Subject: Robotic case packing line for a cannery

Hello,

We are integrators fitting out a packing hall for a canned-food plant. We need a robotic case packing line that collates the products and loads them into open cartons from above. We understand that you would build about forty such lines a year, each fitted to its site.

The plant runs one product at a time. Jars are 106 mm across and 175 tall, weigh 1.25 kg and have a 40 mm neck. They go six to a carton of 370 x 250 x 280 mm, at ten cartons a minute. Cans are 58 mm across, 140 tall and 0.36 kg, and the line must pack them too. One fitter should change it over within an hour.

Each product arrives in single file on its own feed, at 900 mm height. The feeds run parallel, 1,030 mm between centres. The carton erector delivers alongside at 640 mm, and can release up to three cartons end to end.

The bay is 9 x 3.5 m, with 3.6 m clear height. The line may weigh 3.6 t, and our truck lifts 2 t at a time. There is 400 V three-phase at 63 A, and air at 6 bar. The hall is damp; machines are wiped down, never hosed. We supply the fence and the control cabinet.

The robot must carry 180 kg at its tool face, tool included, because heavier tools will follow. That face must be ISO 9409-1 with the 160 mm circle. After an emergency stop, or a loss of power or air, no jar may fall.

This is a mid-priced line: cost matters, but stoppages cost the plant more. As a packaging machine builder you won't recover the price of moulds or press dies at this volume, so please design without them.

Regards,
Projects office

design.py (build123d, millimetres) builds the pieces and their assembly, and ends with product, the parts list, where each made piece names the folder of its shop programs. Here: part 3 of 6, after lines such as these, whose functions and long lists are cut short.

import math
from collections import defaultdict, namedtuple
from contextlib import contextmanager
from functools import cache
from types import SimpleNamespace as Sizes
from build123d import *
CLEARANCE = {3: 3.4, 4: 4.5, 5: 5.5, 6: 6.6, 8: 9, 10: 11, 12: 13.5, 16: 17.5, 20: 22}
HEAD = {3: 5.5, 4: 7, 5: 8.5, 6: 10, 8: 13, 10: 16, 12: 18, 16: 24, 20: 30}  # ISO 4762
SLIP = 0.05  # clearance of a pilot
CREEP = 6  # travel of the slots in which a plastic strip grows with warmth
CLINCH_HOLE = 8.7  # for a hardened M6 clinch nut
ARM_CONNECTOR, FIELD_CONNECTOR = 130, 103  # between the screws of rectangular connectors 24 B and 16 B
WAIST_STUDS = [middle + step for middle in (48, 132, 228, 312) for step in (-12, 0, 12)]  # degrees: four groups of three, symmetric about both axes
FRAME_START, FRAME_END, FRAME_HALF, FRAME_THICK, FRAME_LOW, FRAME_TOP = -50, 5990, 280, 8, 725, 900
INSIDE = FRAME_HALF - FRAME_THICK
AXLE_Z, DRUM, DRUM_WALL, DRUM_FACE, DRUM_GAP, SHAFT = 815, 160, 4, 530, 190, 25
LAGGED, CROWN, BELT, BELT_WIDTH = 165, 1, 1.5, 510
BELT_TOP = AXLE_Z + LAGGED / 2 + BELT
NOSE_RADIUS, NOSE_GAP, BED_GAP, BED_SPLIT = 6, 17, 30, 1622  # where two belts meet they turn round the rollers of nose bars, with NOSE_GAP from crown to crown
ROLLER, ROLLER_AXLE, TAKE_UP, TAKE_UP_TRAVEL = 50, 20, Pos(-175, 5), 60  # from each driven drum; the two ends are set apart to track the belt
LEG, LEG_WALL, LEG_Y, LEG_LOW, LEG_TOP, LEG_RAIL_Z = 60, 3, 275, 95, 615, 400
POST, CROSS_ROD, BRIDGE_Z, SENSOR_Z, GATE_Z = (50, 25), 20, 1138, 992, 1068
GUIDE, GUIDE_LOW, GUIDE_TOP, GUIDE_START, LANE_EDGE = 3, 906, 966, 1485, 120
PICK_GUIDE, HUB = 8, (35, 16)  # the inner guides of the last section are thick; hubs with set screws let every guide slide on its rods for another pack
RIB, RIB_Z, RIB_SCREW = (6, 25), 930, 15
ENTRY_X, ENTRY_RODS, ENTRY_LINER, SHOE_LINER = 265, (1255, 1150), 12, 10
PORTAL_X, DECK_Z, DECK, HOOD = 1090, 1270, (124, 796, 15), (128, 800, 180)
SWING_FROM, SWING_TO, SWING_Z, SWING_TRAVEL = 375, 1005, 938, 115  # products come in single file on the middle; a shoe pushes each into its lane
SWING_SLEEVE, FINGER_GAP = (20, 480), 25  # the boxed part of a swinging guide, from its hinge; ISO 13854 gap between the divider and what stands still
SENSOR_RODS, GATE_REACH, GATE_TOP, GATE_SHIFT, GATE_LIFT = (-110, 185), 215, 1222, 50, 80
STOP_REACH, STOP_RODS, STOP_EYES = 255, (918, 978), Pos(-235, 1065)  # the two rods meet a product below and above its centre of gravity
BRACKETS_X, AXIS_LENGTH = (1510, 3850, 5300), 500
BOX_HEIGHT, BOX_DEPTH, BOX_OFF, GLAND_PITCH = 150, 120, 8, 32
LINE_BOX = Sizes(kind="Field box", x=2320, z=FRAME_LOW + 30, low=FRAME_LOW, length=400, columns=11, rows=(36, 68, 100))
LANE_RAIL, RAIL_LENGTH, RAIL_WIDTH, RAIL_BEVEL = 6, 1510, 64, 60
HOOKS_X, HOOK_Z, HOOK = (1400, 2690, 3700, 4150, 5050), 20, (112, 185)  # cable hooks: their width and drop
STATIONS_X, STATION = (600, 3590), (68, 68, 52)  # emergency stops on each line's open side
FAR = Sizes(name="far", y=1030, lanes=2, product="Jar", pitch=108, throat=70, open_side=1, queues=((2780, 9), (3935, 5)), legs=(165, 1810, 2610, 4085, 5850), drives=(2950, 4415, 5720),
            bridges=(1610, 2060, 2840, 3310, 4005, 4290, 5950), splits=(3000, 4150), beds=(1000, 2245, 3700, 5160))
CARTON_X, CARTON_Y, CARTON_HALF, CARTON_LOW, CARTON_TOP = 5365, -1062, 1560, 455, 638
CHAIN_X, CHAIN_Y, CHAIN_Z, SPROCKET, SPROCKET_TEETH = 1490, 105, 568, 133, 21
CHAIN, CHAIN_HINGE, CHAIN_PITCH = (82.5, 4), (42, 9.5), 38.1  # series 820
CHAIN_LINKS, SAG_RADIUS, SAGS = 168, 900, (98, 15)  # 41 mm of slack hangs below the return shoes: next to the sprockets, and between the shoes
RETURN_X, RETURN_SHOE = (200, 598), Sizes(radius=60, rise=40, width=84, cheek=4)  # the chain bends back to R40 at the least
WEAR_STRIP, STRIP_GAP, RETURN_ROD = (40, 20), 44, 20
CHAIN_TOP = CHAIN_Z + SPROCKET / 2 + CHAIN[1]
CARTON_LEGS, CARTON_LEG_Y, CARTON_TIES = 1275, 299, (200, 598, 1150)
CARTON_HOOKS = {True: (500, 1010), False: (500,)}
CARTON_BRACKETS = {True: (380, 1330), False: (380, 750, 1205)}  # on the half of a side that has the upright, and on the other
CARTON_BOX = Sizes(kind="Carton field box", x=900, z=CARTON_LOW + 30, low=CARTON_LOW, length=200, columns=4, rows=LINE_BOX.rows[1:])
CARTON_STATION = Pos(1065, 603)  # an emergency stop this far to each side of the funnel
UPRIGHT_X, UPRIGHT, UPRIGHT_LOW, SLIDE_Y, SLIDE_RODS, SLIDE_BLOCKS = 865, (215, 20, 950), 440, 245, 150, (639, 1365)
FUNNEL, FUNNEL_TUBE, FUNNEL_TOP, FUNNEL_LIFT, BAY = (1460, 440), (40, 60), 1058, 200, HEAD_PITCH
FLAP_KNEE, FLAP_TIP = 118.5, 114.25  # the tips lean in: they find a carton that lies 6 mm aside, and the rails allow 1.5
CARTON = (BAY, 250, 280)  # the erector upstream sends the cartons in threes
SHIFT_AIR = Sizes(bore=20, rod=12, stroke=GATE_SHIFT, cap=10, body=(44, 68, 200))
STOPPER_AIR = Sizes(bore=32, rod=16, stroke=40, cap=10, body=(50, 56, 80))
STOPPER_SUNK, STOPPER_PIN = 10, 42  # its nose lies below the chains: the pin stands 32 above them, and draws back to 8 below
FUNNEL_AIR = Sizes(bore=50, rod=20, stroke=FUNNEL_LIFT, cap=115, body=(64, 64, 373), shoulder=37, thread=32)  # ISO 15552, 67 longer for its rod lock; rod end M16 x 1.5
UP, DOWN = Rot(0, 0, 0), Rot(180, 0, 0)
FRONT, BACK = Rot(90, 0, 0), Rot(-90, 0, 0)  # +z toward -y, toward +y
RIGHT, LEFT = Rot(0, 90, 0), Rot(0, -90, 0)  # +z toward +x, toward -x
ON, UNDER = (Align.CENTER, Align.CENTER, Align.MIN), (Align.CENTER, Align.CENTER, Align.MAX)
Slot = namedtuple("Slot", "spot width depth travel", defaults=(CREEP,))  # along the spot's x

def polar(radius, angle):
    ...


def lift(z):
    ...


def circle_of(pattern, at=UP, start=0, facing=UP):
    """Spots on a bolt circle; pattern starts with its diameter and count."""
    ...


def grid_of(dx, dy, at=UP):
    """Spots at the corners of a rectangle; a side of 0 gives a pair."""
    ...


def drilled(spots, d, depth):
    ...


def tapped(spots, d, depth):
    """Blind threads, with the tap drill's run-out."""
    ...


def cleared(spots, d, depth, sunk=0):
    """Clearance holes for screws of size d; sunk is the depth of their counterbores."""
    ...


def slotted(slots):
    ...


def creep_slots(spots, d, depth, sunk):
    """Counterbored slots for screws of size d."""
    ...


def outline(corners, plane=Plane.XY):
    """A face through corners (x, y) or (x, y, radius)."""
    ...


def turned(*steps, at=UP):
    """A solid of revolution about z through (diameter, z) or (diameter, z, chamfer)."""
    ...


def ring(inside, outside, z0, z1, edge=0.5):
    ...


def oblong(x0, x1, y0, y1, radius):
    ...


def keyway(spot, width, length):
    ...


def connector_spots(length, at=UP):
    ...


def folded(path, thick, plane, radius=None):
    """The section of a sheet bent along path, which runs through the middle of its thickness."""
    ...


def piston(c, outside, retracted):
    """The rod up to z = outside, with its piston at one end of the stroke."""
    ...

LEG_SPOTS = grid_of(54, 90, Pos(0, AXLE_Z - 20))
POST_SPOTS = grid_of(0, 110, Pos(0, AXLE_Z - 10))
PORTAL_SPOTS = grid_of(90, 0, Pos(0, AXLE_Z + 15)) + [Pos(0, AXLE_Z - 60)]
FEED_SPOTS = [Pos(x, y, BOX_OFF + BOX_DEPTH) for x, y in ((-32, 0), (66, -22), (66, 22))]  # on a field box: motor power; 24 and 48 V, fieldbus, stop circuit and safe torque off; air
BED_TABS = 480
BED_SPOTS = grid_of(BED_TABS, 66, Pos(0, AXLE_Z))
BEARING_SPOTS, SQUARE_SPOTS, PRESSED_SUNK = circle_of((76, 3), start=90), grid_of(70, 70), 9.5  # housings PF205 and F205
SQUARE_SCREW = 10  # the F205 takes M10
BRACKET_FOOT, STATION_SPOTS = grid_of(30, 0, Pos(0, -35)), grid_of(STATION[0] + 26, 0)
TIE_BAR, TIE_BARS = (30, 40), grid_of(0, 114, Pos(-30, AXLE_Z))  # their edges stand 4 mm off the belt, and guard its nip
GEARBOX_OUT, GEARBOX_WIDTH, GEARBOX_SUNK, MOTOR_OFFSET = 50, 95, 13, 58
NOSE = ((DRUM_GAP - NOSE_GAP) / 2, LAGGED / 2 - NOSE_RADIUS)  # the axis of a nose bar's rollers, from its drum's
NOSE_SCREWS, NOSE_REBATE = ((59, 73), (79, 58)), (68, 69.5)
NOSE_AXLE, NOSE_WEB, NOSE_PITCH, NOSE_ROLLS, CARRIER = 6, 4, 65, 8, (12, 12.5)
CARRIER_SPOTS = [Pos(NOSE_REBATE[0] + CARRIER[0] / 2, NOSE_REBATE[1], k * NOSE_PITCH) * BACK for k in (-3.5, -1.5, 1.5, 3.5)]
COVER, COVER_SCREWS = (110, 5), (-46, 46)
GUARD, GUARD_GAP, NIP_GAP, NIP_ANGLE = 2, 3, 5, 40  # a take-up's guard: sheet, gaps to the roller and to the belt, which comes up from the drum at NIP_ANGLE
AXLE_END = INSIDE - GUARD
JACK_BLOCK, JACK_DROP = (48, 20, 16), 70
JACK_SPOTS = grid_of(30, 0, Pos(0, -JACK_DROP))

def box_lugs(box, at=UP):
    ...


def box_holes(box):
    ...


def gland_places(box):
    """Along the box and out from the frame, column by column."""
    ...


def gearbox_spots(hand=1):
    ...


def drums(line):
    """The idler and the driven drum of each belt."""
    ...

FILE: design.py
def transfers(line):
    """The middles of the gaps after the belts."""
    return [x + DRUM_GAP / 2 for x in line.drives]


def noses(line):
    """The drum of each nose bar, and the way that the bar points."""
    return [(x + shift, way) for x in line.drives[:-1] for shift, way in ((0, 1), (DRUM_GAP, -1))]


def nose_spots(line):
    return [Pos(x + way * dx, AXLE_Z + dz) for x, way in noses(line) for dx, dz in NOSE_SCREWS]


def take_ups(line):
    return [Pos(x, AXLE_Z) * TAKE_UP for x in line.drives]


def bed_ends(line, k):
    """From the middle of the bed's tabs."""
    (first, last), *others = [(a + BED_GAP, b - BED_GAP) for a, b in drums(line)]
    return [x - line.beds[k] for x in [(first, BED_SPLIT - 2), (BED_SPLIT + 3, last), *others][k]]


def make_side_frame(line, k):
    x0, x1 = (FRAME_START, *line.legs[1:4], FRAME_END)[k : k + 2]
    axles = [Pos(x, AXLE_Z) for pair in drums(line) for x in pair]
    holes = {
        60: axles,
        8: [a * s for a in axles for s in BEARING_SPOTS] + [Pos(x, AXLE_Z) * s for x in line.drives for s in gearbox_spots()] + [Pos(x, 0) * s for x in line.legs for s in LEG_SPOTS]
        + [Pos(x, 0) * s for x in (ENTRY_X, *line.bridges) for s in POST_SPOTS] + [Pos(PORTAL_X, 0) * s for s in PORTAL_SPOTS],
        6: [Pos(x, FRAME_TOP) * s for x in BRACKETS_X for s in BRACKET_FOOT] + box_holes(LINE_BOX) + [Pos(x, FRAME_LOW + HOOK_Z) for x in HOOKS_X]
        + [Pos(x, AXLE_Z) * s for x in STATIONS_X for s in STATION_SPOTS],
        CLEARANCE[6]: [Pos(x, 0) * s for x in line.beds for s in BED_SPOTS] + nose_spots(line) + [at * s for at in take_ups(line) for s in JACK_SPOTS],
        CLEARANCE[8]: TIE_BARS,
    }
    with BuildPart() as part:
        extrude(outline(oblong(x0 + 0.5, x1 - 0.5, FRAME_LOW, FRAME_TOP, 3), Plane.XY.offset(-FRAME_THICK)), FRAME_THICK)
        for d, spots in holes.items():
            if spots := [s for s in spots if x0 < s.position.X < x1]:
                drilled(spots, d, FRAME_THICK)
        slotted([Slot(at * Rot(0, 0, 90), CLEARANCE[8], FRAME_THICK, TAKE_UP_TRAVEL) for at in take_ups(line) if x0 < at.position.X < x1])
        if spots := [Pos(x + dx, FRAME_TOP, -FRAME_THICK / 2) * BACK for x in transfers(line) for dx in COVER_SCREWS if x0 < x < x1]:
            tapped(spots, 4, 10)
    return part.part


def make_leg_bracket():
    half, low = LEG / 2 - LEG_WALL, LEG_TOP - 50
    with BuildPart() as part:
        extrude(outline([(-half, low), (half, low), (half, 670, 30), (45, 705, 30), (45, 865, 8), (-45, 865, 8), (-45, 705, 30), (-half, 670, 30)]), FRAME_THICK)
        cleared([lift(FRAME_THICK) * s for s in LEG_SPOTS], 8, FRAME_THICK)
    return part.part


def make_foot_plate(round_leg=False):
    with BuildPart() as part:
        with BuildSketch():
            Circle(25) if round_leg else RectangleRounded(LEG, LEG, 2 * LEG_WALL)
        extrude(amount=-12)
        drilled([UP], 16, 12)
    return part.part


def make_foot():
    with BuildPart() as part:
        add(turned((0, 0), (100, 0, 2), (100, 10, 3), (40, 27), (26, 34), (16, 34), (16, 135, 1.5), (0, 135)))
        with BuildSketch(Plane.XY.offset(36)):
            RegularPolygon(9.5, 6, major_radius=False)
        extrude(amount=12)
        drilled([Pos(0, 38, 30)], 11, 30)  # for a floor anchor
    return part.part


def bed_holes():
    """On the inner faces of the tabs."""
    return [Rot(0, 0, a) * FRONT * lift(INSIDE - 3) * s * DOWN for a in (0, 180) for s in BED_SPOTS]


def make_slider_bed(line, k):
    """A tray with a lip on each side, and two tabs down from each lip."""
    (start, end), top, side, low = bed_ends(line, k), BELT_TOP - BELT - 1.5, INSIDE - 1.5, AXLE_Z - 48
    with BuildPart() as part:
        extrude(folded([(-side, low), (-side, top), (side, top), (side, low)], 3, Plane.YZ.offset(start)), end - start)
        for x0, x1 in ((start - 10, -BED_TABS / 2 - 20), (20 - BED_TABS / 2, BED_TABS / 2 - 20), (BED_TABS / 2 + 20, end + 10)):
            extrude(outline(oblong(x0, x1, low - 10, top - 30, 5), Plane.XZ), FRAME_HALF, both=True, mode=Mode.SUBTRACT)
        drilled(bed_holes(), CLINCH_HOLE, 3)
    return part.part


def make_drum_disc():
    """It lies inside the shell, so that its welds are clear of the belt."""
    with BuildPart() as part:
        Cylinder(DRUM / 2 - DRUM_WALL - 0.1, 8)
        drilled([lift(4)], SHAFT + 0.2, 8)
    return part.part


def make_lagging():
    """Crowned, so that the belt seeks the middle."""
    half, ends = DRUM_FACE / 2, LAGGED - CROWN
    with BuildPart() as part:
        add(turned((DRUM + SLIP, -half), (ends, -half), (LAGGED, -half / 2), (LAGGED, half / 2), (ends, half), (DRUM + SLIP, half)))
    return part.part


def nose_section():
    """About its drum's axis; it fills the corner between drum and belt, which pulls the rollers' carrier into its rebate."""
    (x, z), top = NOSE_REBATE, LAGGED / 2
    return outline([(x, top), (x, z), (89, z), (86, 40), (76, 40), (60, 61.5), (35, 78.5), (35, top)])


def make_nose_bar():
    with BuildPart() as part:
        extrude(nose_section(), INSIDE, both=True)
        tapped([Pos(x, y, end * INSIDE) * facing for end, facing in ((1, UP), (-1, DOWN)) for x, y in NOSE_SCREWS], 6, 20)
        tapped(CARRIER_SPOTS, 4, 10)
    return part.part


def nose_row(count):
    return [Pos(*NOSE, NOSE_PITCH * (k - (count - 1) / 2)) for k in range(count)]


def make_nose_carrier():
    """A strip with a web between each two rollers."""
    r = NOSE_RADIUS - 0.75
    with BuildPart() as part:
        with Locations(NOSE_REBATE):
            Box(*CARRIER, NOSE_ROLLS * NOSE_PITCH + NOSE_WEB, align=(Align.MIN, Align.MIN, Align.CENTER))
        with Locations(*nose_row(NOSE_ROLLS + 1)):
            Cylinder(r, NOSE_WEB)
            Box(NOSE_RADIUS + 2, 2 * r, NOSE_WEB, align=(Align.MAX, Align.CENTER, Align.CENTER))
            Cylinder((NOSE_AXLE + SLIP) / 2, NOSE_WEB, mode=Mode.SUBTRACT)
        cleared([s * lift(CARRIER[1]) for s in CARRIER_SPOTS], 4, CARRIER[1], CARRIER[1] - 5)
    return part.part


def make_nose_roller():
    with BuildPart() as part:
        with Locations(NOSE):
            Cylinder(NOSE_AXLE / 2, NOSE_ROLLS * NOSE_PITCH + NOSE_WEB)
        with Locations(*nose_row(NOSE_ROLLS)):
            Cylinder(NOSE_RADIUS, NOSE_PITCH - NOSE_WEB - 0.4)
    return part.part


def make_take_up_roller():
    half = BELT_WIDTH / 2 + 3
    with BuildPart() as part:
        add(ring(ROLLER_AXLE + 0.1, ROLLER, -half, half, 1))
        drilled([lift(half - 15)], ROLLER - 4, 2 * half - 30)
    return part.part


def make_take_up_axle():
    with BuildPart() as part:
        Cylinder(ROLLER_AXLE / 2, 2 * AXLE_END)
        Cylinder(ROLLER_AXLE / 2 + 2, BELT_WIDTH - 24.2)
        drilled([lift(AXLE_END), lift(-AXLE_END) * DOWN], 8, 20)
    return part.part


def guard_path(out):
    """Round the underside of a take-up roller, out from it; the last leg stands square to the belt that runs in."""
    r, turn = ROLLER / 2 + out, Rot(0, 0, -NIP_ANGLE)
    tip = (turn * Pos(r, ROLLER / 2 - NIP_GAP)).position
    return [(-r, ROLLER / 2 - 2 * NIP_GAP), (-r, -r), (r * math.tan(math.radians(45 - NIP_ANGLE / 2)), -r), (tip.X, tip.Y)]


def make_nip_guard():
    """It hangs on the roller's axle and so keeps its gap; a notch at each end straddles the jack screw, against turning."""
    with BuildPart() as part:
        extrude(folded(guard_path(GUARD_GAP + GUARD / 2), GUARD, Plane.XY), AXLE_END, both=True)
        slotted([Slot(Pos(0, -ROLLER / 2, end * AXLE_END) * BACK * Rot(0, 0, 90), CLEARANCE[8], 10, JACK_BLOCK[2] - 2 * GUARD) for end in (-1, 1)])
    return part.part


def make_nip_guard_end():
    with BuildPart() as part:
        extrude(outline([(*corner, 2) for corner in [*guard_path(GUARD_GAP + GUARD), (15, ROLLER / 2 - 2 * NIP_GAP)]]), GUARD / 2, both=True)
        cleared([lift(GUARD / 2)], 8, GUARD)
    return part.part


def make_jack_block():
    """About the take-up's axle, against the frame's inner face at z = 0."""
    with BuildPart() as part:
        with Locations((0, -JACK_DROP)):
            Box(*JACK_BLOCK, align=UNDER)
        drilled(JACK_SPOTS, 6, JACK_BLOCK[2])
        drilled([Pos(0, JACK_BLOCK[1] / 2 - JACK_DROP, -JACK_BLOCK[2] / 2) * BACK], 8, JACK_BLOCK[1])
    return part.part


SHAFT_END = FRAME_HALF + 42
DRIVE_KEY = Pos(SHAFT / 2 - 4, 0, FRAME_HALF + GEARBOX_OUT + GEARBOX_WIDTH / 2) * RIGHT
SPROCKET_KEYS = [Pos(SHAFT / 2 - 4, 0, end * CHAIN_Y) * RIGHT for end in (-1, 1)]


def make_shaft(keys=()):
    """Ground bar, h6, across the line; the gearmotor's end is toward +z."""
    with BuildPart() as part:
        with Locations(lift(-SHAFT_END)):
            Cylinder(SHAFT / 2, SHAFT_END + (FRAME_HALF + GEARBOX_OUT + GEARBOX_WIDTH + 6 if keys else SHAFT_END), align=ON)
        for spot in keys:
            keyway(spot, 8, 70)
    return part.part


def make_flange_bearing():
    """Two pressed steel halves round the insert."""
    with BuildPart() as part:
        add(turned((40.1, -7.5), (58, -7.5, 2), (58, 0), (95, 0), (95, 4, 1), (58, 4), (58, 11.5, 2), (40.1, 11.5)))
        drilled([lift(19.1 - PRESSED_SUNK)], 52.1, 15.2)
        cleared([lift(4) * s for s in BEARING_SPOTS], 8, 4)
    return part.part


def make_square_bearing():
    with BuildPart() as part:
        with BuildSketch():
            RectangleRounded(95, 95, 12)
        extrude(amount=15)
        chamfer(part.edges().group_by(Axis.Z)[-1], 2)
        add(turned((0, 15), (66, 15), (60, 26, 3), (0, 26)))
        drilled([lift(26)], 40.1, 26)
        drilled([lift(19.1)], 52.1, 15.2)
        cleared([lift(15) * s for s in SQUARE_SPOTS], SQUARE_SCREW, 15)
    return part.part


GRUB = Pos(20, 0, 33) * RIGHT


def make_bearing_insert():
    with BuildPart() as part:
        add(turned((SHAFT + SLIP, 1), (40, 1), (40, 4), (52, 4), (52, 19), (40, 19), (40, 39, 1), (SHAFT + SLIP, 39)))
        drilled([GRUB], 6, 10)
    return part.part


def make_gearmotor(hand=1):
    """A size 50 worm gearbox about its hollow shaft, the motor hanging below: upstream of it, or downstream with a hand of -1."""
    w = GEARBOX_WIDTH
    with BuildPart() as part:
        extrude(outline([(-125 * hand, -82, 6), (72 * hand, -82, 6), (72 * hand, 82, 6), (-125 * hand, 82, 14)]), w)
        add(turned((0, 80), (96, 80), (96, 104), (150, 116, 4), (150, 352, 12), (0, 352), at=Pos(-MOTOR_OFFSET * hand, 0, w / 2) * FRONT))
        drilled([lift(w)], 42.1, w)
        drilled([lift(w - 19.9)], 70, w - 39.8)
        cleared([lift(w) * s for s in gearbox_spots(hand)], 8, w, GEARBOX_SUNK)
    return part.part


def make_gearmotor_shaft():
    w = GEARBOX_WIDTH
    with BuildPart() as part:
        add(turned((SHAFT + SLIP, 0), (42, 0), (42, 20), (68, 20), (68, w - 20), (42, w - 20), (42, w + 2), (SHAFT + SLIP, w + 2)))
        with Locations((SHAFT / 2, 0, 0)):
            Box(6.6, 8, w + 2, align=ON, mode=Mode.SUBTRACT)
    return part.part


def wrapped(wheels, out):
    """The face inside a band that runs clockwise round wheels (x, y, radius), out from them; a wheel of negative radius presses it from outside."""
    wheels = [(Vector(x, y), radius + out) for x, y, radius in wheels]
    pairs = list(zip(wheels, wheels[1:] + wheels[:1]))
    angles = [math.degrees(math.atan2((b - a).Y, (b - a).X) + math.acos((ra - rb) / (b - a).length)) for (a, ra), (b, rb) in pairs]
    with BuildSketch() as sketch:
        with BuildLine():
            for ((a, ra), (b, rb)), comes, goes in zip(pairs, angles[-1:] + angles, angles):
                sweep = -((comes - goes) % 360) if ra > 0 else (goes - comes) % 360
                ThreePointArc(*[a + polar(ra, comes + sweep * k / 2) for k in range(3)])
                Line(a + polar(ra, goes), b + polar(rb, goes))
        make_face()
    return sketch.faces()[0]


def belt_wheels(line, k):
    """From the idler's axis: over the nose bars, round the driven drum and back over the take-up."""
    start, end = drums(line)[k]
    length, (x, z), (dx, dz, _) = end - start, NOSE, TAKE_UP.position
    bars = [(-x, z, NOSE_RADIUS)] * (k > 0) + [(length + x, z, NOSE_RADIUS)] * (end != line.drives[-1])
    return [(0, 0, LAGGED / 2), *bars, (length, 0, LAGGED / 2), (length + dx, dz, -ROLLER / 2 - BELT)]


def make_belt(line, k):
    """Set to 510 N a strand, it takes 360 N from its drum (123 degrees, friction 0.35); a full queue, the bed and the rollers ask 240 at most."""
    with BuildPart() as part:
        extrude(wrapped(belt_wheels(line, k), BELT), BELT_WIDTH / 2, both=True)
        extrude(wrapped(belt_wheels(line, k), 0), BELT_WIDTH / 2, both=True, mode=Mode.SUBTRACT)
    return part.part


def cover_screws(both_sides, z=COVER[1]):
    return [Pos(x, side * (FRAME_HALF - FRAME_THICK / 2), z) for side in (1, -1)[: 1 + both_sides] for x in COVER_SCREWS]


def make_nip_cover(whole):
    """Lies on the frame's edge, 1 mm over the belts: beside the lanes where two belts meet, and right across after the last."""
    (length, thick), edge = COVER, FRAME_HALF + 4
    with BuildPart() as part:
        extrude(outline(oblong(-DRUM_GAP / 2 if whole else -length / 2, length / 2, -edge if whole else LANE_EDGE + 4, edge, 4)), thick)
        cleared(cover_screws(whole), 4, thick)
    return part.part


NOSE_SPOTS = [Pos(0, 20, z) * BACK for z in (-200, 200)]


def make_tie_bar():
    with BuildPart() as part:
        Box(*TIE_BAR, 2 * INSIDE)
        tapped([lift(INSIDE), lift(-INSIDE) * DOWN], 8, 24)
        tapped(NOSE_SPOTS, 4, 10)
    return part.part


NOSE_BEVEL = 18
NOSE_PLATE = [(-15, 0), (53, 0), (73, 20 * math.tan(math.radians(NOSE_BEVEL))), (73, 8), (-15, 8)]  # its feather edge ends 1 mm above the belt, 22 before the drum's crown


def make_nose_plate():
    with BuildPart() as part:
        extrude(outline(NOSE_PLATE, Plane.XZ), INSIDE - 4, both=True)
        cleared(grid_of(0, 400, lift(8)), 4, 8, 4.2)
    return part.part


def make_field_box(box):
    half, high = box.length / 2, BOX_HEIGHT / 2
    with BuildPart() as part:
        extrude(outline(oblong(-half, half, -high, high, 8), Plane.XY.offset(BOX_OFF)), BOX_DEPTH)
        extrude(outline(oblong(-half - 24, half + 24, -14, 14, 6)), BOX_OFF)
        add([turned((8, 0), (22, 0), (22, 5), (19, 5), (19, 22, 3), (8, 22), at=Pos(x, -high, out) * FRONT) for x, out in gland_places(box)])
        cleared(box_lugs(box, lift(BOX_OFF)), 6, BOX_OFF)
        drilled(connector_spots(FIELD_CONNECTOR, FEED_SPOTS[0]), 4, 12)
        drilled(FEED_SPOTS[1:], 20, 12)
    return part.part


def make_stop_station():
    length, width, height = STATION
    with BuildPart() as part:
        extrude(outline(oblong(-length / 2, length / 2, -width / 2, width / 2, 8)), height)
        extrude(outline(oblong(-length / 2 - 24, length / 2 + 24, -14, 14, 6)), 5)
        cleared([lift(5) * s for s in STATION_SPOTS], 6, 5)
        drilled([lift(STATION[2])], 22, 32)
        drilled([Pos(0, -STATION[1] / 2, STATION[2] / 2) * FRONT], 7, STATION[1] / 2)
    return part.part


def make_cable_hook():
    """Hangs from its screw, at the origin."""
    out, low = HOOK[0], -HOOK[1] - 1
    with BuildPart() as part:
        extrude(folded([(15, 1), (low, 1), (low, out), (low + 75, out)], 2, Plane.YZ), 15, both=True)
        cleared([lift(2)], 6, 2)
    return part.part


def make_stop_button():
    with BuildPart() as part:
        add(turned((0, -30), (22, -30, 1), (22, 0), (30, 0), (30, 12), (20, 12), (20, 20), (40, 20), (40, 32, 4), (0, 32)))
    return part.part


def make_guide_bracket(reach, rise, shoe=False):
    """A bought rail bracket: foot, pillar and a rod that reaches inward, rise above the frame's edge; it ends in a thread, or in a shoe that lies on a rib."""
    with BuildPart() as part:
        extrude(outline(oblong(-24, 24, -46, -24, 4)), 6)
        with Locations(Pos(0, -40, 8) * BACK):
            Cylinder(7, 52 + rise, align=ON)
        with Locations((0, rise, 8)):
            Box(24, 24, 24)
        with Locations((0, rise, -reach)):
            Cylinder(6, reach + 45, align=ON)
        cleared([lift(6) * s for s in BRACKET_FOOT], 6, 6)
        if shoe:
            with Locations((0, rise, -reach)):
                Box(16, 14, RIB[1], align=ON)
            cleared([Pos(0, rise + 7, RIB_SCREW - reach) * BACK], 6, 14)
        else:
            drilled([Pos(0, rise, -reach) * DOWN], 6, 16)
    return part.part


# ================================================================ collating lines: bridges, guides, sensors, gates
def fitting_spots(z):
    return grid_of(0, 30, Pos(0, z, POST[1]))


def make_post(rods=(BRIDGE_Z,), fitting=None):
    top = rods[0] + 26
    with BuildPart() as part:
        with Locations((0, (FRAME_LOW + top) / 2)):
            Box(POST[0], top - FRAME_LOW, POST[1], align=ON)
        cleared([lift(POST[1]) * s for s in POST_SPOTS], 8, POST[1])
        cleared([Pos(0, z, POST[1]) for z in rods], 8, POST[1], 8.5)
        if fitting:
            drilled(fitting_spots(fitting), 6, POST[1])
    return part.part


def lane_middles(line):
    return [LANE_EDGE * (1 - (2 * k + 1) / line.lanes) for k in range(line.lanes)]


def guide_span(line, k):
    x0, x1 = (GUIDE_START, *line.splits, FRAME_END + 10)[k : k + 2]
    return x0 + 2, x1 - 2


def rail_spots(at=UP):
    """A lane rail is fixed by its middle screw; the others lie in slots."""
    return [at * Pos(RAIL_LENGTH / 2 + 350 * k, 0) for k in (0, -2, -1, 1, 2)]


def rail_start(line, k):
    return Pos(guide_span(line, k)[0], GUIDE_LOW + RAIL_WIDTH / 2)


def railed(line, k):
    """Rails line the first inner guides, and narrow the jars' lanes to 108.5 where they are picked."""
    return k == 0 or (line is FAR and k == 2)

def make_lane_guide(line, k, thick=GUIDE):
    """A strip with a hanger up to each of its bridges."""
    x0, x1 = guide_span(line, k)
    hangers = [x for x in line.bridges if x0 < x < x1]
    top = [c for x in hangers[::-1] for c in ((x + 38, GUIDE_TOP, 6), (x + 38, BRIDGE_Z + 22, 10), (x - 58, BRIDGE_Z + 22, 10), (x - 58, GUIDE_TOP, 12))]
    with BuildPart() as part:
        extrude(outline([(x0, GUIDE_LOW, 3), (x1, GUIDE_LOW, 3), (x1, GUIDE_TOP, 3), *top, (x0, GUIDE_TOP, 3)]), thick / 2, both=True)
        drilled([Pos(x, BRIDGE_Z, thick / 2) for x in hangers], CROSS_ROD + 0.4, thick)
        if railed(line, k) and thick == GUIDE:
            drilled(rail_spots(rail_start(line, k) * lift(thick / 2)), 3, thick)
        if k == 2:
            drilled([Pos(line.bridges[-1] - STOP_REACH, STOP_RODS[0], thick / 2)], 13, thick)
        if thick == PICK_GUIDE:  # three screws hold it while its edges are broken
            cleared([Pos(x, (GUIDE_LOW + GUIDE_TOP) / 2, thick / 2) for x in (hangers[0], (x0 + x1) / 2, hangers[-1])], 5, thick)
    return part.part


def make_guide_rib(line, k):
    """Stitch-welded to an outer guide, from above and below in turn."""
    x0, x1 = guide_span(line, k)
    with BuildPart() as part:
        with Locations(((x0 + x1) / 2, 0)):
            Box(x1 - x0 - 10, *RIB, align=ON)
        drilled([Pos(x, RIB[0] / 2, RIB_SCREW) * BACK for x in BRACKETS_X if x0 < x < x1], 6, RIB[0])
    return part.part


HUB_SCREW = Pos(0, CROSS_ROD / 2 + 8, HUB[1] / 2) * BACK


def make_hub():
    with BuildPart() as part:
        add(ring(CROSS_ROD + 0.2, HUB[0], 0, HUB[1]))
        drilled([HUB_SCREW], 6, 10)
    return part.part


LANE_RAIL_SLOTS = creep_slots(rail_spots(lift(LANE_RAIL))[1:], 3, LANE_RAIL, 3)


def make_lane_rail():
    """Along x from its bevelled nose."""
    nose = LANE_RAIL * math.tan(math.radians(RAIL_BEVEL))
    with BuildPart() as part:
        extrude(outline([(0, 0), (RAIL_LENGTH, 0), (RAIL_LENGTH, LANE_RAIL), (nose, LANE_RAIL)], Plane.XZ), RAIL_WIDTH / 2, both=True)
        cleared(rail_spots(lift(LANE_RAIL))[:1], 3, LANE_RAIL, 3)
        slotted(LANE_RAIL_SLOTS)
    return part.part


def make_sensor_frame():
    a, b = SENSOR_RODS
    low, high, top = SENSOR_Z - 24, SENSOR_Z + 24, BRIDGE_Z + 14
    with BuildPart() as part:
        extrude(outline([(a - 14, low, 8), (b + 14, low, 8), (b + 14, top, 8), (b - 14, top, 8), (b - 14, low + 30, 6), (40, low + 30), (30, high), (-30, high), (-40, low + 30),
                         (a + 14, low + 30, 6), (a + 14, top, 8), (a - 14, top, 8)]), 8)
        cleared([Pos(x, BRIDGE_Z, 8) for x in SENSOR_RODS] + grid_of(0, 30, Pos(0, SENSOR_Z, 8)), 6, 8)
    return part.part


def make_clamp_block():
    with BuildPart() as part:
        Box(70, 60, 20, align=ON)
        cleared(grid_of(0, 30, lift(20)), 6, 20, 6.5)
    return part.part


def make_photo_eye(rod):
    """With its clamp, about the rod."""
    r = rod / 2 + 8
    with BuildPart() as part:
        extrude(outline([(1 - r, r, 4), (1 - r, -r, 4), (8, -44, 3), (34, -44, 3), (34, r, 4)]), 10, both=True)
        drilled([lift(10)], rod - 0.04, 20)
    return part.part


STOP_SPOTS = [*(Pos(-STOP_REACH, z) for z in STOP_RODS), STOP_EYES]


def make_stop_frame():
    low, x, foot, top = SENSOR_Z - 26, -STOP_REACH, STOP_RODS[0] - 12, STOP_EYES.position.Y + 22
    with BuildPart() as part:
        extrude(outline([(25, low, 6), (25, low + 52, 6), (x + 100, low + 52, 8), (x + 100, top, 8), (x - 18, top, 8), (x - 18, foot, 8), (x + 18, foot, 8), (x + 18, low, 8)]), 8)
        extrude(outline(oblong(x + 36, x + 80, low + 26, top - 22, 6)), 8, mode=Mode.SUBTRACT)
        cleared([lift(8) * s for s in STOP_SPOTS] + grid_of(0, 30, Pos(0, SENSOR_Z, 8)), 6, 8)
    return part.part


SHIFT_AT = Pos(55, GATE_Z, POST[1] + 22) * RIGHT  # the shift cylinder's nose, from the foot of its post
SHIFT_SPOTS = [Pos(-22, y, -55) * LEFT for y in (-15, 15)]
SHIFT_PAD = [Pos(-10, 0, z) * LEFT for z in (22, 52)]
SHIFT_GUIDES, SHIFT_HEIGHT = grid_of(0, 52), SHIFT_AIR.body[1]
GATE_OUT = FRAME_HALF + POST[1] + 32
GATE_CYLINDER_SPOTS, GATE_RODS, GATE_BAR_Z = grid_of(0, 36), grid_of(0, 290), 1122
# Two fingers stand across each lane, down to 66 above the belt. Lifted, they clear the cans' tops by 6, and the jars' necks pass between them
FINGER, FINGER_SPOTS = (12, 142), [Pos(-25, y) for y in range(-100, 101, 40)]


def make_shift_rod():
    with BuildPart() as part:
        add(piston(SHIFT_AIR, 10, True))
        with Locations(lift(8)):
            Box(20, 36, 58, align=ON)
            Box(20, SHIFT_HEIGHT - 4, 10, align=ON)
            with Locations(*SHIFT_GUIDES):
                Cylinder(5, 150, align=UNDER)
        drilled(SHIFT_PAD, 6, 20)
    return part.part


def make_gate_arm():
    x, z = GATE_REACH, GATE_Z
    with BuildPart() as part:
        extrude(outline([(62, z - 20, 5), (x + 22, z - 20, 8), (x + 22, GATE_TOP), (x - 32, GATE_TOP), (x - 32, z + 20, 12), (62, z + 20, 5)]), 10)
        cleared([SHIFT_AT * s * lift(-POST[1] - 22) for s in SHIFT_PAD], 6, 10)
    return part.part


def make_gate_beam():
    end = GATE_OUT + 16
    with BuildPart() as part:
        extrude(outline([(-55, -end, 6), (45, -end, 6), (45, -200, 60), (34, -170, 60), (34, 170, 60), (45, 200, 60), (45, end, 6), (-55, end, 6)]), 12)
        top = lift(12)
        drilled([top], 16, 12)
        drilled([top * s for s in GATE_RODS], 22, 12)
        cleared([top * s for s in GATE_CYLINDER_SPOTS], 6, 12)
    return part.part


def finger_spots(line):
    """The holes in the middle of a lane stay empty."""
    return [s for s in FINGER_SPOTS if all(abs(s.position.Y - y) > 1 for y in lane_middles(line))]


def make_gate_bar():
    """To let a batch go, the queue's belt stops, the gate shifts ahead off the queue and lifts, and the belt runs until the eyes have counted the batch.

    The next belt draws the batch away; the fingers come down in the gap, and shift back to square the lanes on the queue's own belt.
    """
    with BuildPart() as part:
        extrude(outline(oblong(-35, 35, -170, 170, 8), Plane.XY.offset(-15)), 15)
        cleared([lift(-15) * DOWN * s for s in GATE_RODS], 8, 15, 8.5)
        cleared([lift(-15) * DOWN], 6, 15, 6.5)
        cleared(FINGER_SPOTS, 6, 15)
    return part.part


# ================================================================ collating lines: entry guides and divider portal
KNUCKLE = 50
# Liners along the divider: first and last x, thickness, screws. From the hanger's two liners to the swinging guide and on to the shoe's liner, each face lies 1 mm behind the one before it, so that nothing catches.
ENTRY_RAIL = Sizes(ends=(10, 160), thick=ENTRY_LINER, spots=grid_of(0, 36, Pos(135, 0)))
HANGER_RAIL = Sizes(ends=(161, SWING_FROM - 18), thick=ENTRY_LINER, spots=grid_of(120, 0, Pos(250, 0)))
SHOE_RAIL = Sizes(ends=(SWING_TO + 29, GUIDE_START + 2 - FINGER_GAP), thick=SHOE_LINER, spots=grid_of(200, 0, Pos(PORTAL_X + 90, 0)))


def make_entry_hanger():
    low, high, x = SWING_Z - 20, SWING_Z + 20, ENTRY_X
    with BuildPart() as part:
        extrude(outline([(115, GUIDE_LOW, 4), (x + 60, GUIDE_LOW, 4), (x + 70, low), (SWING_FROM - 6, low), (SWING_FROM - 6, high), (x + 70, high, 6), (x + 50, 1010, 40),
                         (x + 32, ENTRY_RODS[0] + 30, 22), (x - 32, ENTRY_RODS[0] + 30, 22), (x - 75, 985, 20), (115, 985, 6)]), 4, both=True)
        drilled([Pos(x, z, 4) for z in ENTRY_RODS], CROSS_ROD + 0.4, 8)
        extrude(outline([(x - 40, 1030, 8), (x + 22, 1030, 8), (x + 14, 1100, 12), (x - 24, 1100, 12)]), 4, both=True, mode=Mode.SUBTRACT)
        drilled([Pos(0, SWING_Z, 4) * s for s in ENTRY_RAIL.spots + HANGER_RAIL.spots], 5, 8)
    return part.part


def make_liner(liner):
    with BuildPart() as part:
        extrude(outline(oblong(*liner.ends, -28, 28, 5)), liner.thick)
        cleared([lift(liner.thick) * s for s in liner.spots], 5, liner.thick, liner.thick - 4.5)
    return part.part


def make_knuckle():
    with BuildPart() as part:
        Box(12, 12, KNUCKLE)
        drilled([lift(KNUCKLE / 2)], 6, KNUCKLE)
    return part.part


def make_swing_guide():
    """A channel that hinges at the origin, its open side toward +y."""
    length, z = SWING_TO - SWING_FROM, KNUCKLE / 2 + 1.3
    with BuildPart() as part:
        extrude(folded([(12, z), (-14, z), (-14, -z), (12, -z)], 2, Plane.YZ.offset(-12)), length + 34)
        drilled([lift(z + 1)], 6.3, 2 * z + 2)
        with BuildSketch():
            with Locations((length + 6, 0)):
                SlotCenterToCenter(14, 6.3)
        extrude(amount=z + 1, both=True, mode=Mode.SUBTRACT)
    return part.part


def make_guide_sleeve():
    """Laps the flanges of a swinging guide and shuts its open side."""
    (start, end), z = SWING_SLEEVE, KNUCKLE / 2 + 3.3
    with BuildPart() as part:
        extrude(folded([(-8, z), (15, z), (15, -z), (-8, -z)], 2, Plane.YZ.offset(start)), end - start)
    return part.part


POST_TOP_SPOTS = grid_of(80, 0)
AXIS_SPOTS = grid_of(0, AXIS_LENGTH + 26, Pos(-18, 0))
HOOD_SPOTS = [Pos(end * DECK[0] / 2, y, DECK[2] / 2) * facing for end, facing in ((-1, LEFT), (1, RIGHT)) for y in (-340, 340)]
SLIDER_SPOTS = [Pos(20, y, 40) * RIGHT for y in (-25, 25)]
SHOE_SPOTS = grid_of(0, 60, Pos(PORTAL_X + 26, 1150))
HOOD_LOW, HOOD_RADIUS = 1, 22
DECK_CABLES = [Pos(x, 370, DECK[2]) for x in (-5, 35)]  # safe torque off; 48 V and fieldbus
PORTAL_POST, KNEE, KNEE_SCREWS = (130, 15), 5, (1180, 1235)
AXIS_CAPS = [Pos(-43, y, 32) * LEFT for y in (-205, 0, 205)]


def make_portal_post():
    with BuildPart() as part:
        with Locations((0, (FRAME_LOW + DECK_Z) / 2)):
            Box(PORTAL_POST[0], DECK_Z - FRAME_LOW, PORTAL_POST[1], align=ON)
        cleared([lift(15) * s for s in PORTAL_SPOTS], 8, 15)
        tapped([Pos(0, DECK_Z, 7.5) * BACK * s for s in POST_TOP_SPOTS], 6, 16)
        tapped([Pos(end * PORTAL_POST[0] / 2, z, PORTAL_POST[1] / 2) * facing for end, facing in ((-1, LEFT), (1, RIGHT)) for z in KNEE_SCREWS], 5, 14)
    return part.part


def make_portal_knee():
    """On a post's edge, flaring inward under the hood: x outward from the frame, y up from the floor."""
    out, top = PORTAL_POST[1], DECK_Z + DECK[2]
    with BuildPart() as part:
        extrude(outline([(0, 1165), (out, 1165), (out, top), (-30, top), (-30, 1250, 10), (0, 1195, 10)]), KNEE / 2, both=True)
        cleared([Pos(out / 2, z, KNEE / 2) for z in KNEE_SCREWS], 5, KNEE)
    return part.part


def deck_spots():
    return [Pos(0, side * (FRAME_HALF + 7.5), DECK[2]) * s for side in (-1, 1) for s in POST_TOP_SPOTS]


def make_portal_deck():
    with BuildPart() as part:
        Box(*DECK, align=ON)
        extrude(outline(oblong(16, 36, -SWING_TRAVEL - 55, SWING_TRAVEL + 55, 5)), DECK[2], mode=Mode.SUBTRACT)
        cleared(deck_spots(), 6, DECK[2], 6.5)
        drilled([lift(DECK[2]) * s for s in AXIS_SPOTS], 6, DECK[2])
        drilled(DECK_CABLES, 16, DECK[2])
        tapped(HOOD_SPOTS, 5, 12)
    return part.part


def make_hood():
    """The green deck shows below its lower edge; a lug at each screw reaches down over it."""
    x, top, lug = HOOD[0] / 2 - 1, DECK[2] + HOOD[2] - 1, 14
    with BuildPart() as part:
        extrude(folded([(-x, HOOD_LOW), (-x, top), (x, top), (x, HOOD_LOW)], 2, Plane.XZ, HOOD_RADIUS), HOOD[1] / 2, both=True)
        window = [(-326, 0), (326, 0), (326, lug), (255, lug), (255, 78, 14), (-255, 78, 14), (-255, lug), (-326, lug)]
        extrude(outline(window, Plane.YZ), HOOD[0], both=True, mode=Mode.SUBTRACT)
        for end in (-1, 1):
            extrude(outline([(end * 354, 0), (end * 410, 0), (end * 410, lug), (end * 354, lug)], Plane.YZ), HOOD[0], both=True, mode=Mode.SUBTRACT)
        cleared([s * lift(2) for s in HOOD_SPOTS], 5, 2)
    return part.part


def make_hood_end():
    x, top = HOOD[0] / 2 - 2, DECK[2] + HOOD[2] - 2
    with BuildPart() as part:
        extrude(outline([(-x, DECK[2] + 0.5), (x, DECK[2] + 0.5), (x, top, HOOD_RADIUS), (-x, top, HOOD_RADIUS)]), -2)
    return part.part


def make_linear_axis():
    """A toothed-belt axis with its servo, standing on z = 0."""
    with BuildPart() as part:
        with Locations((-18, 0)):
            Box(50, AXIS_LENGTH, 70, align=ON)
            Box(50, AXIS_LENGTH + 50, 10, align=ON)
        with Locations((-18, AXIS_LENGTH / 2 - 40, 70)):
            Box(50, 60, 85, align=ON)
        extrude(outline([(7, 30), (7, 50), (-3, 54), (-3, 26)], Plane.XZ), SWING_TRAVEL + 40.1, both=True, mode=Mode.SUBTRACT)
        cleared([lift(10) * s for s in AXIS_SPOTS], 6, 10)
        drilled(AXIS_CAPS, 20, 10)
    return part.part


def make_axis_cap():
    """Shuts a port through which the axis is greased and its belt is set."""
    with BuildPart() as part:
        add(turned((0, -8), (20, -8, 0.5), (20, 0), (50, 0), (50, 16, 4), (0, 16)))
    return part.part


def make_axis_slider():
    with BuildPart() as part:
        extrude(outline([(20, 20), (20, 60), (7.1, 60), (7.1, 49.9), (-2.9, 53.85), (-2.9, 26.15), (7.1, 30.1), (7.1, 20)], Plane.XZ), 40, both=True)
        drilled(SLIDER_SPOTS, 6, 13)
    return part.part


def make_divider_plate(line):
    """Hangs across the line from the slider: x across, y up from the floor."""
    half, wing, z = line.throat - 4, FRAME_HALF - SWING_TRAVEL - FINGER_GAP, DECK_Z + DECK[2] + 40
    with BuildPart() as part:
        extrude(outline([(-half, 1105), (half, 1105), (half, 1195), (wing, 1195, 5), (wing, DECK_Z - 6, 5), (42, DECK_Z - 6, 4), (42, z + 18, 5), (-42, z + 18, 5),
                         (-42, DECK_Z - 6, 4), (-wing, DECK_Z - 6, 5), (-wing, 1195, 5), (-half, 1195)]), 12)
        cleared(grid_of(50, 0, Pos(0, z, 12)), 6, 12)
        tapped([Pos(end * half, s.position.Y, 6) * facing for end, facing in ((-1, LEFT), (1, RIGHT)) for s in SHOE_SPOTS], 6, 14)
    return part.part


def make_divider_shoe():
    low, high, x = SWING_Z - 20, SWING_Z + 20, PORTAL_X
    with BuildPart() as part:
        extrude(outline([(SWING_TO + 6, low), (SWING_TO + 30, low), (SWING_TO + 40, GUIDE_LOW, 4), (x + 210, GUIDE_LOW, 6), (x + 210, 985, 6), (x + 130, 985, 12),
                         (x + 130, 1193, 6), (x + 10, 1193, 6), (x + 10, 990, 12), (SWING_TO + 40, 990, 6), (SWING_TO + 30, high), (SWING_TO + 6, high)]), 4, both=True)
        cleared([lift(4) * s for s in SHOE_SPOTS], 6, 8)
        drilled([Pos(0, SWING_Z, 4) * s for s in SHOE_RAIL.spots], 5, 8)
    return part.part


# ================================================================ carton conveyor and funnel
ANGLE, ANGLE_SPOTS = 8, grid_of(60, 0, Pos(0, CARTON_LOW + 30))
TIE_SPOTS = grid_of(0, 30, Pos(0, CHAIN_Z + 12))
UPRIGHT_SPOTS = [s for x in (-75, 0, 75) for s in grid_of(0, 120, Pos(x, CARTON_LOW + 90))]
STRIP_UNDER, RETURN_Z = CHAIN_Z + SPROCKET / 2 - WEAR_STRIP[1], CHAIN_Z - SPROCKET / 2 - CHAIN[1] - RETURN_ROD / 2
STRIPS_Y = [end * CHAIN_Y + side * (STRIP_GAP + WEAR_STRIP[0]) / 2 for end in (-1, 1) for side in (-1, 1)]  # each chain's hinges run between two strips
STOPPER_SPOTS = [Pos(-25, y, -66) * LEFT for y in (-18, 18)]  # through the rear cap
STOPPER_Z = CHAIN_TOP - STOPPER_SUNK


def make_carton_side(upright):
    """Half of one side, from the middle outward along +x."""
    holes = {
        34: [Pos(CHAIN_X, CHAIN_Z)],
        SQUARE_SCREW: [Pos(CHAIN_X, CHAIN_Z) * s for s in SQUARE_SPOTS],
        8: [Pos(UPRIGHT_X, 0) * s for s in UPRIGHT_SPOTS] if upright else [Pos(CHAIN_X, CHAIN_Z) * s for s in gearbox_spots()],
        6: [Pos(x, CARTON_TOP) * s for x in CARTON_BRACKETS[upright] for s in BRACKET_FOOT] + ([] if upright else box_holes(CARTON_BOX))
        + [Pos(x, CARTON_LOW + HOOK_Z) for x in CARTON_HOOKS[upright]] + [CARTON_STATION * s for s in STATION_SPOTS],
        CLEARANCE[8]: [Pos(x, 0) * s for x in CARTON_TIES for s in TIE_SPOTS] + [Pos(x, RETURN_Z) for x in RETURN_X] + [Pos(CARTON_LEGS, 0) * s for s in ANGLE_SPOTS] + ANGLE_SPOTS[1:],
    }
    with BuildPart() as part:
        extrude(outline(oblong(0.5, CARTON_HALF, CARTON_LOW, CARTON_TOP, 3)), FRAME_THICK / 2, both=True)
        for d, spots in holes.items():
            drilled([lift(FRAME_THICK / 2) * s for s in spots], d, FRAME_THICK)
    return part.part


def make_leg_angle():
    """Under the side frame and up its inner face, which is z = 0."""
    low, t = CARTON_LOW - ANGLE, ANGLE
    with BuildPart() as part:
        extrude(outline([(low, -t), (low + 60, -t), (low + 60, 0), (low + t, 0), (low + t, 60 - t), (low, 60 - t)], Plane.YZ), 50, both=True)
        drilled(ANGLE_SPOTS, 8, t)
    return part.part


def make_leg_tie():
    with BuildPart() as part:
        Box(40, 2 * CARTON_LEG_Y - 30, 12, align=ON)
        drilled([Pos(0, y, 12) for y in (-CARTON_LEG_Y, CARTON_LEG_Y)], 50.2, 12)
    return part.part


def make_chain_tie():
    """Across the conveyor along z; y up from the floor."""
    with BuildPart() as part:
        with Locations((0, STRIP_UNDER - 30)):
            Box(20, 60, 2 * INSIDE)
        tapped([facing * lift(INSIDE) * s for facing in (UP, Rot(0, 180, 0)) for s in TIE_SPOTS], 8, 20)
        tapped([Pos(0, STRIP_UNDER, z) * BACK for z in STRIPS_Y], 6, 16)
        drilled([Pos(10, STOPPER_Z + s.position.Z, s.position.Y) * RIGHT for s in STOPPER_SPOTS], 6, 20)
    return part.part


def make_stopper_pin():
    with BuildPart() as part:
        add(piston(STOPPER_AIR, STOPPER_PIN, False))
        chamfer(part.edges().sort_by(Axis.Z)[-1], 2)
    return part.part


STRIP_SLOTS = creep_slots([Pos(CARTON_TIES[2], 0, WEAR_STRIP[1])], 8, WEAR_STRIP[1], 9.2)


def make_wear_strip():
    with BuildPart() as part:
        with Locations(((CHAIN_X - 80) / 2 + 1, 0)):
            Box(CHAIN_X - 82, *WEAR_STRIP, align=ON)
        cleared([Pos(CARTON_TIES[0], 0, WEAR_STRIP[1])], 8, WEAR_STRIP[1], 9.2)
        slotted(STRIP_SLOTS)
    return part.part


def make_limiter():
    """Takes the screw's force past the wear strip."""
    with BuildPart() as part:
        add(turned((6.6, 0), (8.6, 0), (8.6, 10.8), (14, 10.8), (14, 12), (6.6, 12)))
    return part.part


SPROCKET_GRUB = Pos(0, 30, 39) * BACK


def make_sprocket():
    """The teeth drive the chain's hinges; a guide ring on each side carries its slats."""
    root, gap, rim = SPROCKET - 2 * CHAIN_HINGE[1], CHAIN_HINGE[0] / 2 + 0.25, SPROCKET - 1
    side = [(SHAFT + SLIP, 46), (60, 46, 2), (60, gap + 10), (rim, gap + 10, 3), (rim, gap), (root, gap), (root, 8), (129.5, 8)]
    with BuildPart() as part:
        add(turned(*side, *[(d, -z, *edge) for d, z, *edge in side[::-1]]))
        with PolarLocations(root / 2 + 6.5, SPROCKET_TEETH):
            Cylinder(6.3, 16, mode=Mode.SUBTRACT)
        drilled([SPROCKET_GRUB], 6, 20)
        with Locations((SHAFT / 2, 0, 0)):
            Box(6.6, 8, 92, mode=Mode.SUBTRACT)
    return part.part


def return_stations():
    return sorted(end * x for x in RETURN_X for end in (-1, 1))


def chain_wheels():
    """Round both sprockets, and back in sags from shoe to shoe."""
    shoe, stations = RETURN_SHOE, return_stations()[::-1]
    crest, r = RETURN_Z - CHAIN_Z + shoe.rise + CHAIN[1], shoe.radius + CHAIN[1]
    wheels = [(end * CHAIN_X, 0, SPROCKET / 2) for end in (-1, 1)]
    for a, b in zip([CHAIN_X, *stations], [*stations, -CHAIN_X]):
        outward = (a == CHAIN_X) - (b == -CHAIN_X)
        wheels += [((a + b) / 2 + 45 * outward, crest - SAGS[not outward] + SAG_RADIUS, SAG_RADIUS), (b, crest - r, -r)]
    return wheels[:-1]


def make_chain():
    (width, thick), (hinge, deep) = CHAIN, CHAIN_HINGE
    back, slats, ridges = (wrapped(chain_wheels(), out) for out in (thick, 0, -deep))
    rim = back.outer_wire()
    with BuildPart() as part:
        extrude(back, width / 2, both=True)
        for z, amount in ((hinge / 2, width), (-hinge / 2, -width), (-9, 18)):
            extrude(lift(z) * slats, amount, dir=(0, 0, 1), mode=Mode.SUBTRACT)
        extrude(ridges, width / 2, both=True, mode=Mode.SUBTRACT)
        with Locations(*[Location(Plane(rim @ (k / CHAIN_LINKS), x_dir=rim % (k / CHAIN_LINKS))) for k in range(CHAIN_LINKS)]):
            Box(2, thick, width, mode=Mode.SUBTRACT)
    return part.part


def make_return_shoe():
    """About its rod, on which its slit hub clamps; the slats slide between its cheeks."""
    s = RETURN_SHOE
    with BuildPart() as part:
        extrude(outline([(-14, -16, 4), (14, -16, 4), (38, 18), (38, 60), (-38, 60), (-38, 18)]), s.width / 2 + s.cheek, both=True)
        low, high, half = 2 * s.radius, 2 * s.radius + 12, s.width / 2
        add(turned((0, -s.width), (high, -s.width), (high, -half), (low, -half), (low, half), (high, half), (high, s.width), (0, s.width), at=Pos(0, s.rise - s.radius)), mode=Mode.INTERSECT)
        Cylinder((RETURN_ROD - 0.04) / 2, 2 * s.width, mode=Mode.SUBTRACT)
        with Locations((0, -RETURN_ROD / 2)):
            Box(2, RETURN_ROD, 2 * s.width, mode=Mode.SUBTRACT)
    return part.part


RAIL_HOLES = sorted({*CARTON_BRACKETS[True], *CARTON_BRACKETS[False]})
FACING_SPOTS = [Pos(x, 0) for x in (800, 60, 440, 1140, CARTON_HALF - 60)]  # the first is fixed
FACING_SLOTS = creep_slots([lift(6) * s for s in FACING_SPOTS[1:]], 4, 6, 4)


def make_carton_rail():
    with BuildPart() as part:
        with Locations((CARTON_HALF / 2, 0)):
            Box(CARTON_HALF - 1, 60, 6, align=UNDER)
        cleared([Pos(x, 0) for x in RAIL_HOLES], 6, 6)
        drilled(FACING_SPOTS, 4, 6)
    return part.part


def make_rail_facing():
    """The cartons slide on it; the heads of the rail's screws lie in its holes."""
    with BuildPart() as part:
        with Locations((CARTON_HALF / 2, 0)):
            Box(CARTON_HALF - CREEP, 70, 6, align=ON)
        drilled([Pos(x, 0, 6) for x in RAIL_HOLES], HEAD[6] + CREEP, 6)
        cleared([lift(6) * FACING_SPOTS[0]], 4, 6, 4)
        slotted(FACING_SLOTS)
    return part.part


def block_spots(z):
    return grid_of(90, 0, Pos(0, z + 12.5))


def make_upright():
    width, thick, height = UPRIGHT
    with BuildPart() as part:
        extrude(outline(oblong(-width / 2, width / 2, UPRIGHT_LOW, UPRIGHT_LOW + height, 4)), thick)
        cleared([lift(thick) * s for s in UPRIGHT_SPOTS + [s for z in SLIDE_BLOCKS for s in block_spots(z)]], 8, thick, 9)
    return part.part


LIFT_FOOT = grid_of(46.5, 46.5)  # ISO 15552, bore 50
CYLINDER_FOOT = [lift(-FUNNEL_AIR.body[2]) * DOWN * s for s in LIFT_FOOT]
LIFT_Z = SLIDE_BLOCKS[0] + 25 + FUNNEL_AIR.body[2] + FUNNEL_AIR.shoulder  # the lift plates' underside


def make_slide_block():
    """About the line of the rods; the upright is toward -y."""
    gap = FRAME_HALF - SLIDE_Y
    with BuildPart() as part:
        Box(200, 2 * gap, 25, align=ON)
        drilled(grid_of(SLIDE_RODS, 0, lift(25)), 12, 25)  # room to set the rods by the funnel
        cleared([s * DOWN for s in LIFT_FOOT], 8, 25, 9)
        tapped([Pos(x, -gap, 12.5) * FRONT for x in (-45, 45)], 8, 16)
    return part.part


# The frame hangs from the lift plates in rubber mounts, so one side may lead the other by 50 mm without binding its guides
MOUNT_SPOTS = [Pos((FUNNEL[0] - FUNNEL_TUBE[0]) / 2 - UPRIGHT_X, y) for y in (90, 275)]
MOUNT, MOUNT_PAD, LIFT_PLATE = (36, 6), (30, 40, 10), 12
BUSH_SPOTS, BUSH_FLANGE = circle_of((51, 4), start=45), 8  # LMK25L


def make_lift_plate():
    """From the rods, at the origin, over the end of the funnel's frame."""
    reach, top = FUNNEL[0] / 2 - UPRIGHT_X, lift(LIFT_PLATE)
    with BuildPart() as part:
        extrude(outline([(-104, -30, 8), (104, -30, 8), (104, 40, 20), (reach + 10, 300, 20), (reach - 45, 300, 12), (reach - 45, 60, 20)]), LIFT_PLATE)
        drilled(rods := grid_of(SLIDE_RODS, 0, top), 40.5, LIFT_PLATE)
        drilled([rod * s for rod in rods for s in BUSH_SPOTS], 5, LIFT_PLATE)
        drilled([top * s for s in MOUNT_SPOTS], 22, LIFT_PLATE)
        drilled([top], 16.5, LIFT_PLATE)
    return part.part


def make_slide_bush():
    """A long flanged ball bushing; it hangs from its flange, which stands on z = 0."""
    with BuildPart() as part:
        extrude(outline(oblong(-25, 25, -25, 25, 7)), BUSH_FLANGE)
        add(turned((0, 0), (40, 0), (40, BUSH_FLANGE - 112, 1), (0, BUSH_FLANGE - 112)))
        drilled([lift(BUSH_FLANGE)], 25 + SLIP, 112)
        cleared([lift(BUSH_FLANGE) * s for s in BUSH_SPOTS], 5, BUSH_FLANGE)
    return part.part


def make_mount_half():
    with BuildPart() as part:
        add(turned((12, -LIFT_PLATE / 2), (22, -LIFT_PLATE / 2), (22, 0), (MOUNT[0], 0), (*MOUNT, 1), (12, MOUNT[1])))
    return part.part


def make_mount_sleeve():
    height = LIFT_PLATE + 2 * MOUNT[1]
    with BuildPart() as part:
        add(turned((8.4, 0), (12, 0), (12, height), (MOUNT[0], height), (MOUNT[0], height + 3, 0.5), (8.4, height + 3)))
    return part.part


def make_mount_pad():
    with BuildPart() as part:
        Box(*MOUNT_PAD, align=ON)
        drilled([lift(MOUNT_PAD[2])], 8, MOUNT_PAD[2])
    return part.part


def make_funnel_rod():
    c = FUNNEL_AIR
    with BuildPart() as part:
        add(piston(c, c.shoulder, True))
        add(turned((0, c.shoulder), (16, c.shoulder), (16, c.shoulder + c.thread, 1), (0, c.shoulder + c.thread)))
    return part.part


def make_side_flap():
    """The inner face of the frame is toward -y."""
    out, top = FUNNEL[1] / 2 - FUNNEL_TUBE[0] - 0.75, FUNNEL_TOP - 8
    with BuildPart() as part:
        extrude(folded([(-out, top), (-out, top - 40), (-FLAP_KNEE, top - 118), (-FLAP_TIP, top - 175)], 1.5, Plane.YZ), BAY / 2 - 14, both=True)
        for end in (-1, 1):
            extrude(outline([(end * (BAY / 2 - 14), top - 130), (end * BAY / 2, top - 130), (end * BAY / 2, top - 180), (end * (BAY / 2 - 44), top - 180)], Plane.XZ), out,
                    mode=Mode.SUBTRACT)
    return part.part


def make_end_flap():
    with BuildPart() as part:
        extrude(outline([(-168, -8, 3), (168, -8, 3), (168, -48, 10), (112, -118, 10), (96, -183, 8), (-96, -183, 8), (-112, -118, 10), (-168, -48, 10)]), 1.5)
    return part.part


def make_carton():
    length, width, height = CARTON
    with BuildPart() as part:
        Box(length, width, height, align=ON)
        with Locations(lift(4)):
            Box(length - 8, width - 8, height, align=ON, mode=Mode.SUBTRACT)
    return part.part


# ================================================================ the cell, in the order of its assembly
FLOOR = "floor"
X, Y, Z = Vector(1, 0, 0), Vector(0, 1, 0), Vector(0, 0, 1)
places, bodies = defaultdict(list), defaultdict(list, {FLOOR: []})
joins, joints, loops, couples, drives, cables, anchored = [], [], [], [], [], [], []
benches = [[]]  # the steps of the cell, and of the groups that are being built aside


def normal(at):
    return Plane(at).z_dir


def numbers(vector):
    return [round(v, 4) for v in vector]


def place(kind, at, body=FLOOR):
    places[kind].append(at)
    bodies[body].append(name := f"{kind}-{len(places[kind])}")
    return name


def step(names, way, travel):
    benches[-1].append({"put": names, "from": numbers(way), "travel": travel})


def put_all(kind, spots, body=FLOOR, way=None, travel=60):
    """Copies that come from way, or each from its own +z."""
    names, ways = [place(kind, at, body) for at in spots], defaultdict(list)
    for name, at in zip(names, spots):
        ways[tuple(numbers(way or normal(at)))].append(name)
    for direction, alike in ways.items():
        step(alike, direction, travel)
    return names


def put(kind, at, body=FLOOR, way=None, travel=60):
    return put_all(kind, [at], body, way, travel)[0]


def put_unit(parts, way, travel=60):
    """The parts (kind, place, body) of one bought unit."""
    step(names := [place(*part) for part in parts], way, travel)
    return names


def screws(d, length, spots, body=FLOOR):
    return put_all(f"Screw M{d}x{length}", spots, body, travel=length + 2)


def on(at, spots, z=0):
    return [at * s * lift(z) for s in spots]


def join(how, name, *others):
    joins.extend([name, other, how] for other in others)


def blank(casting, spots, body):
    """Shuts a casting's fixture holes."""
    join("press", casting, *put_all("Blanking plug", spots, body, travel=20))
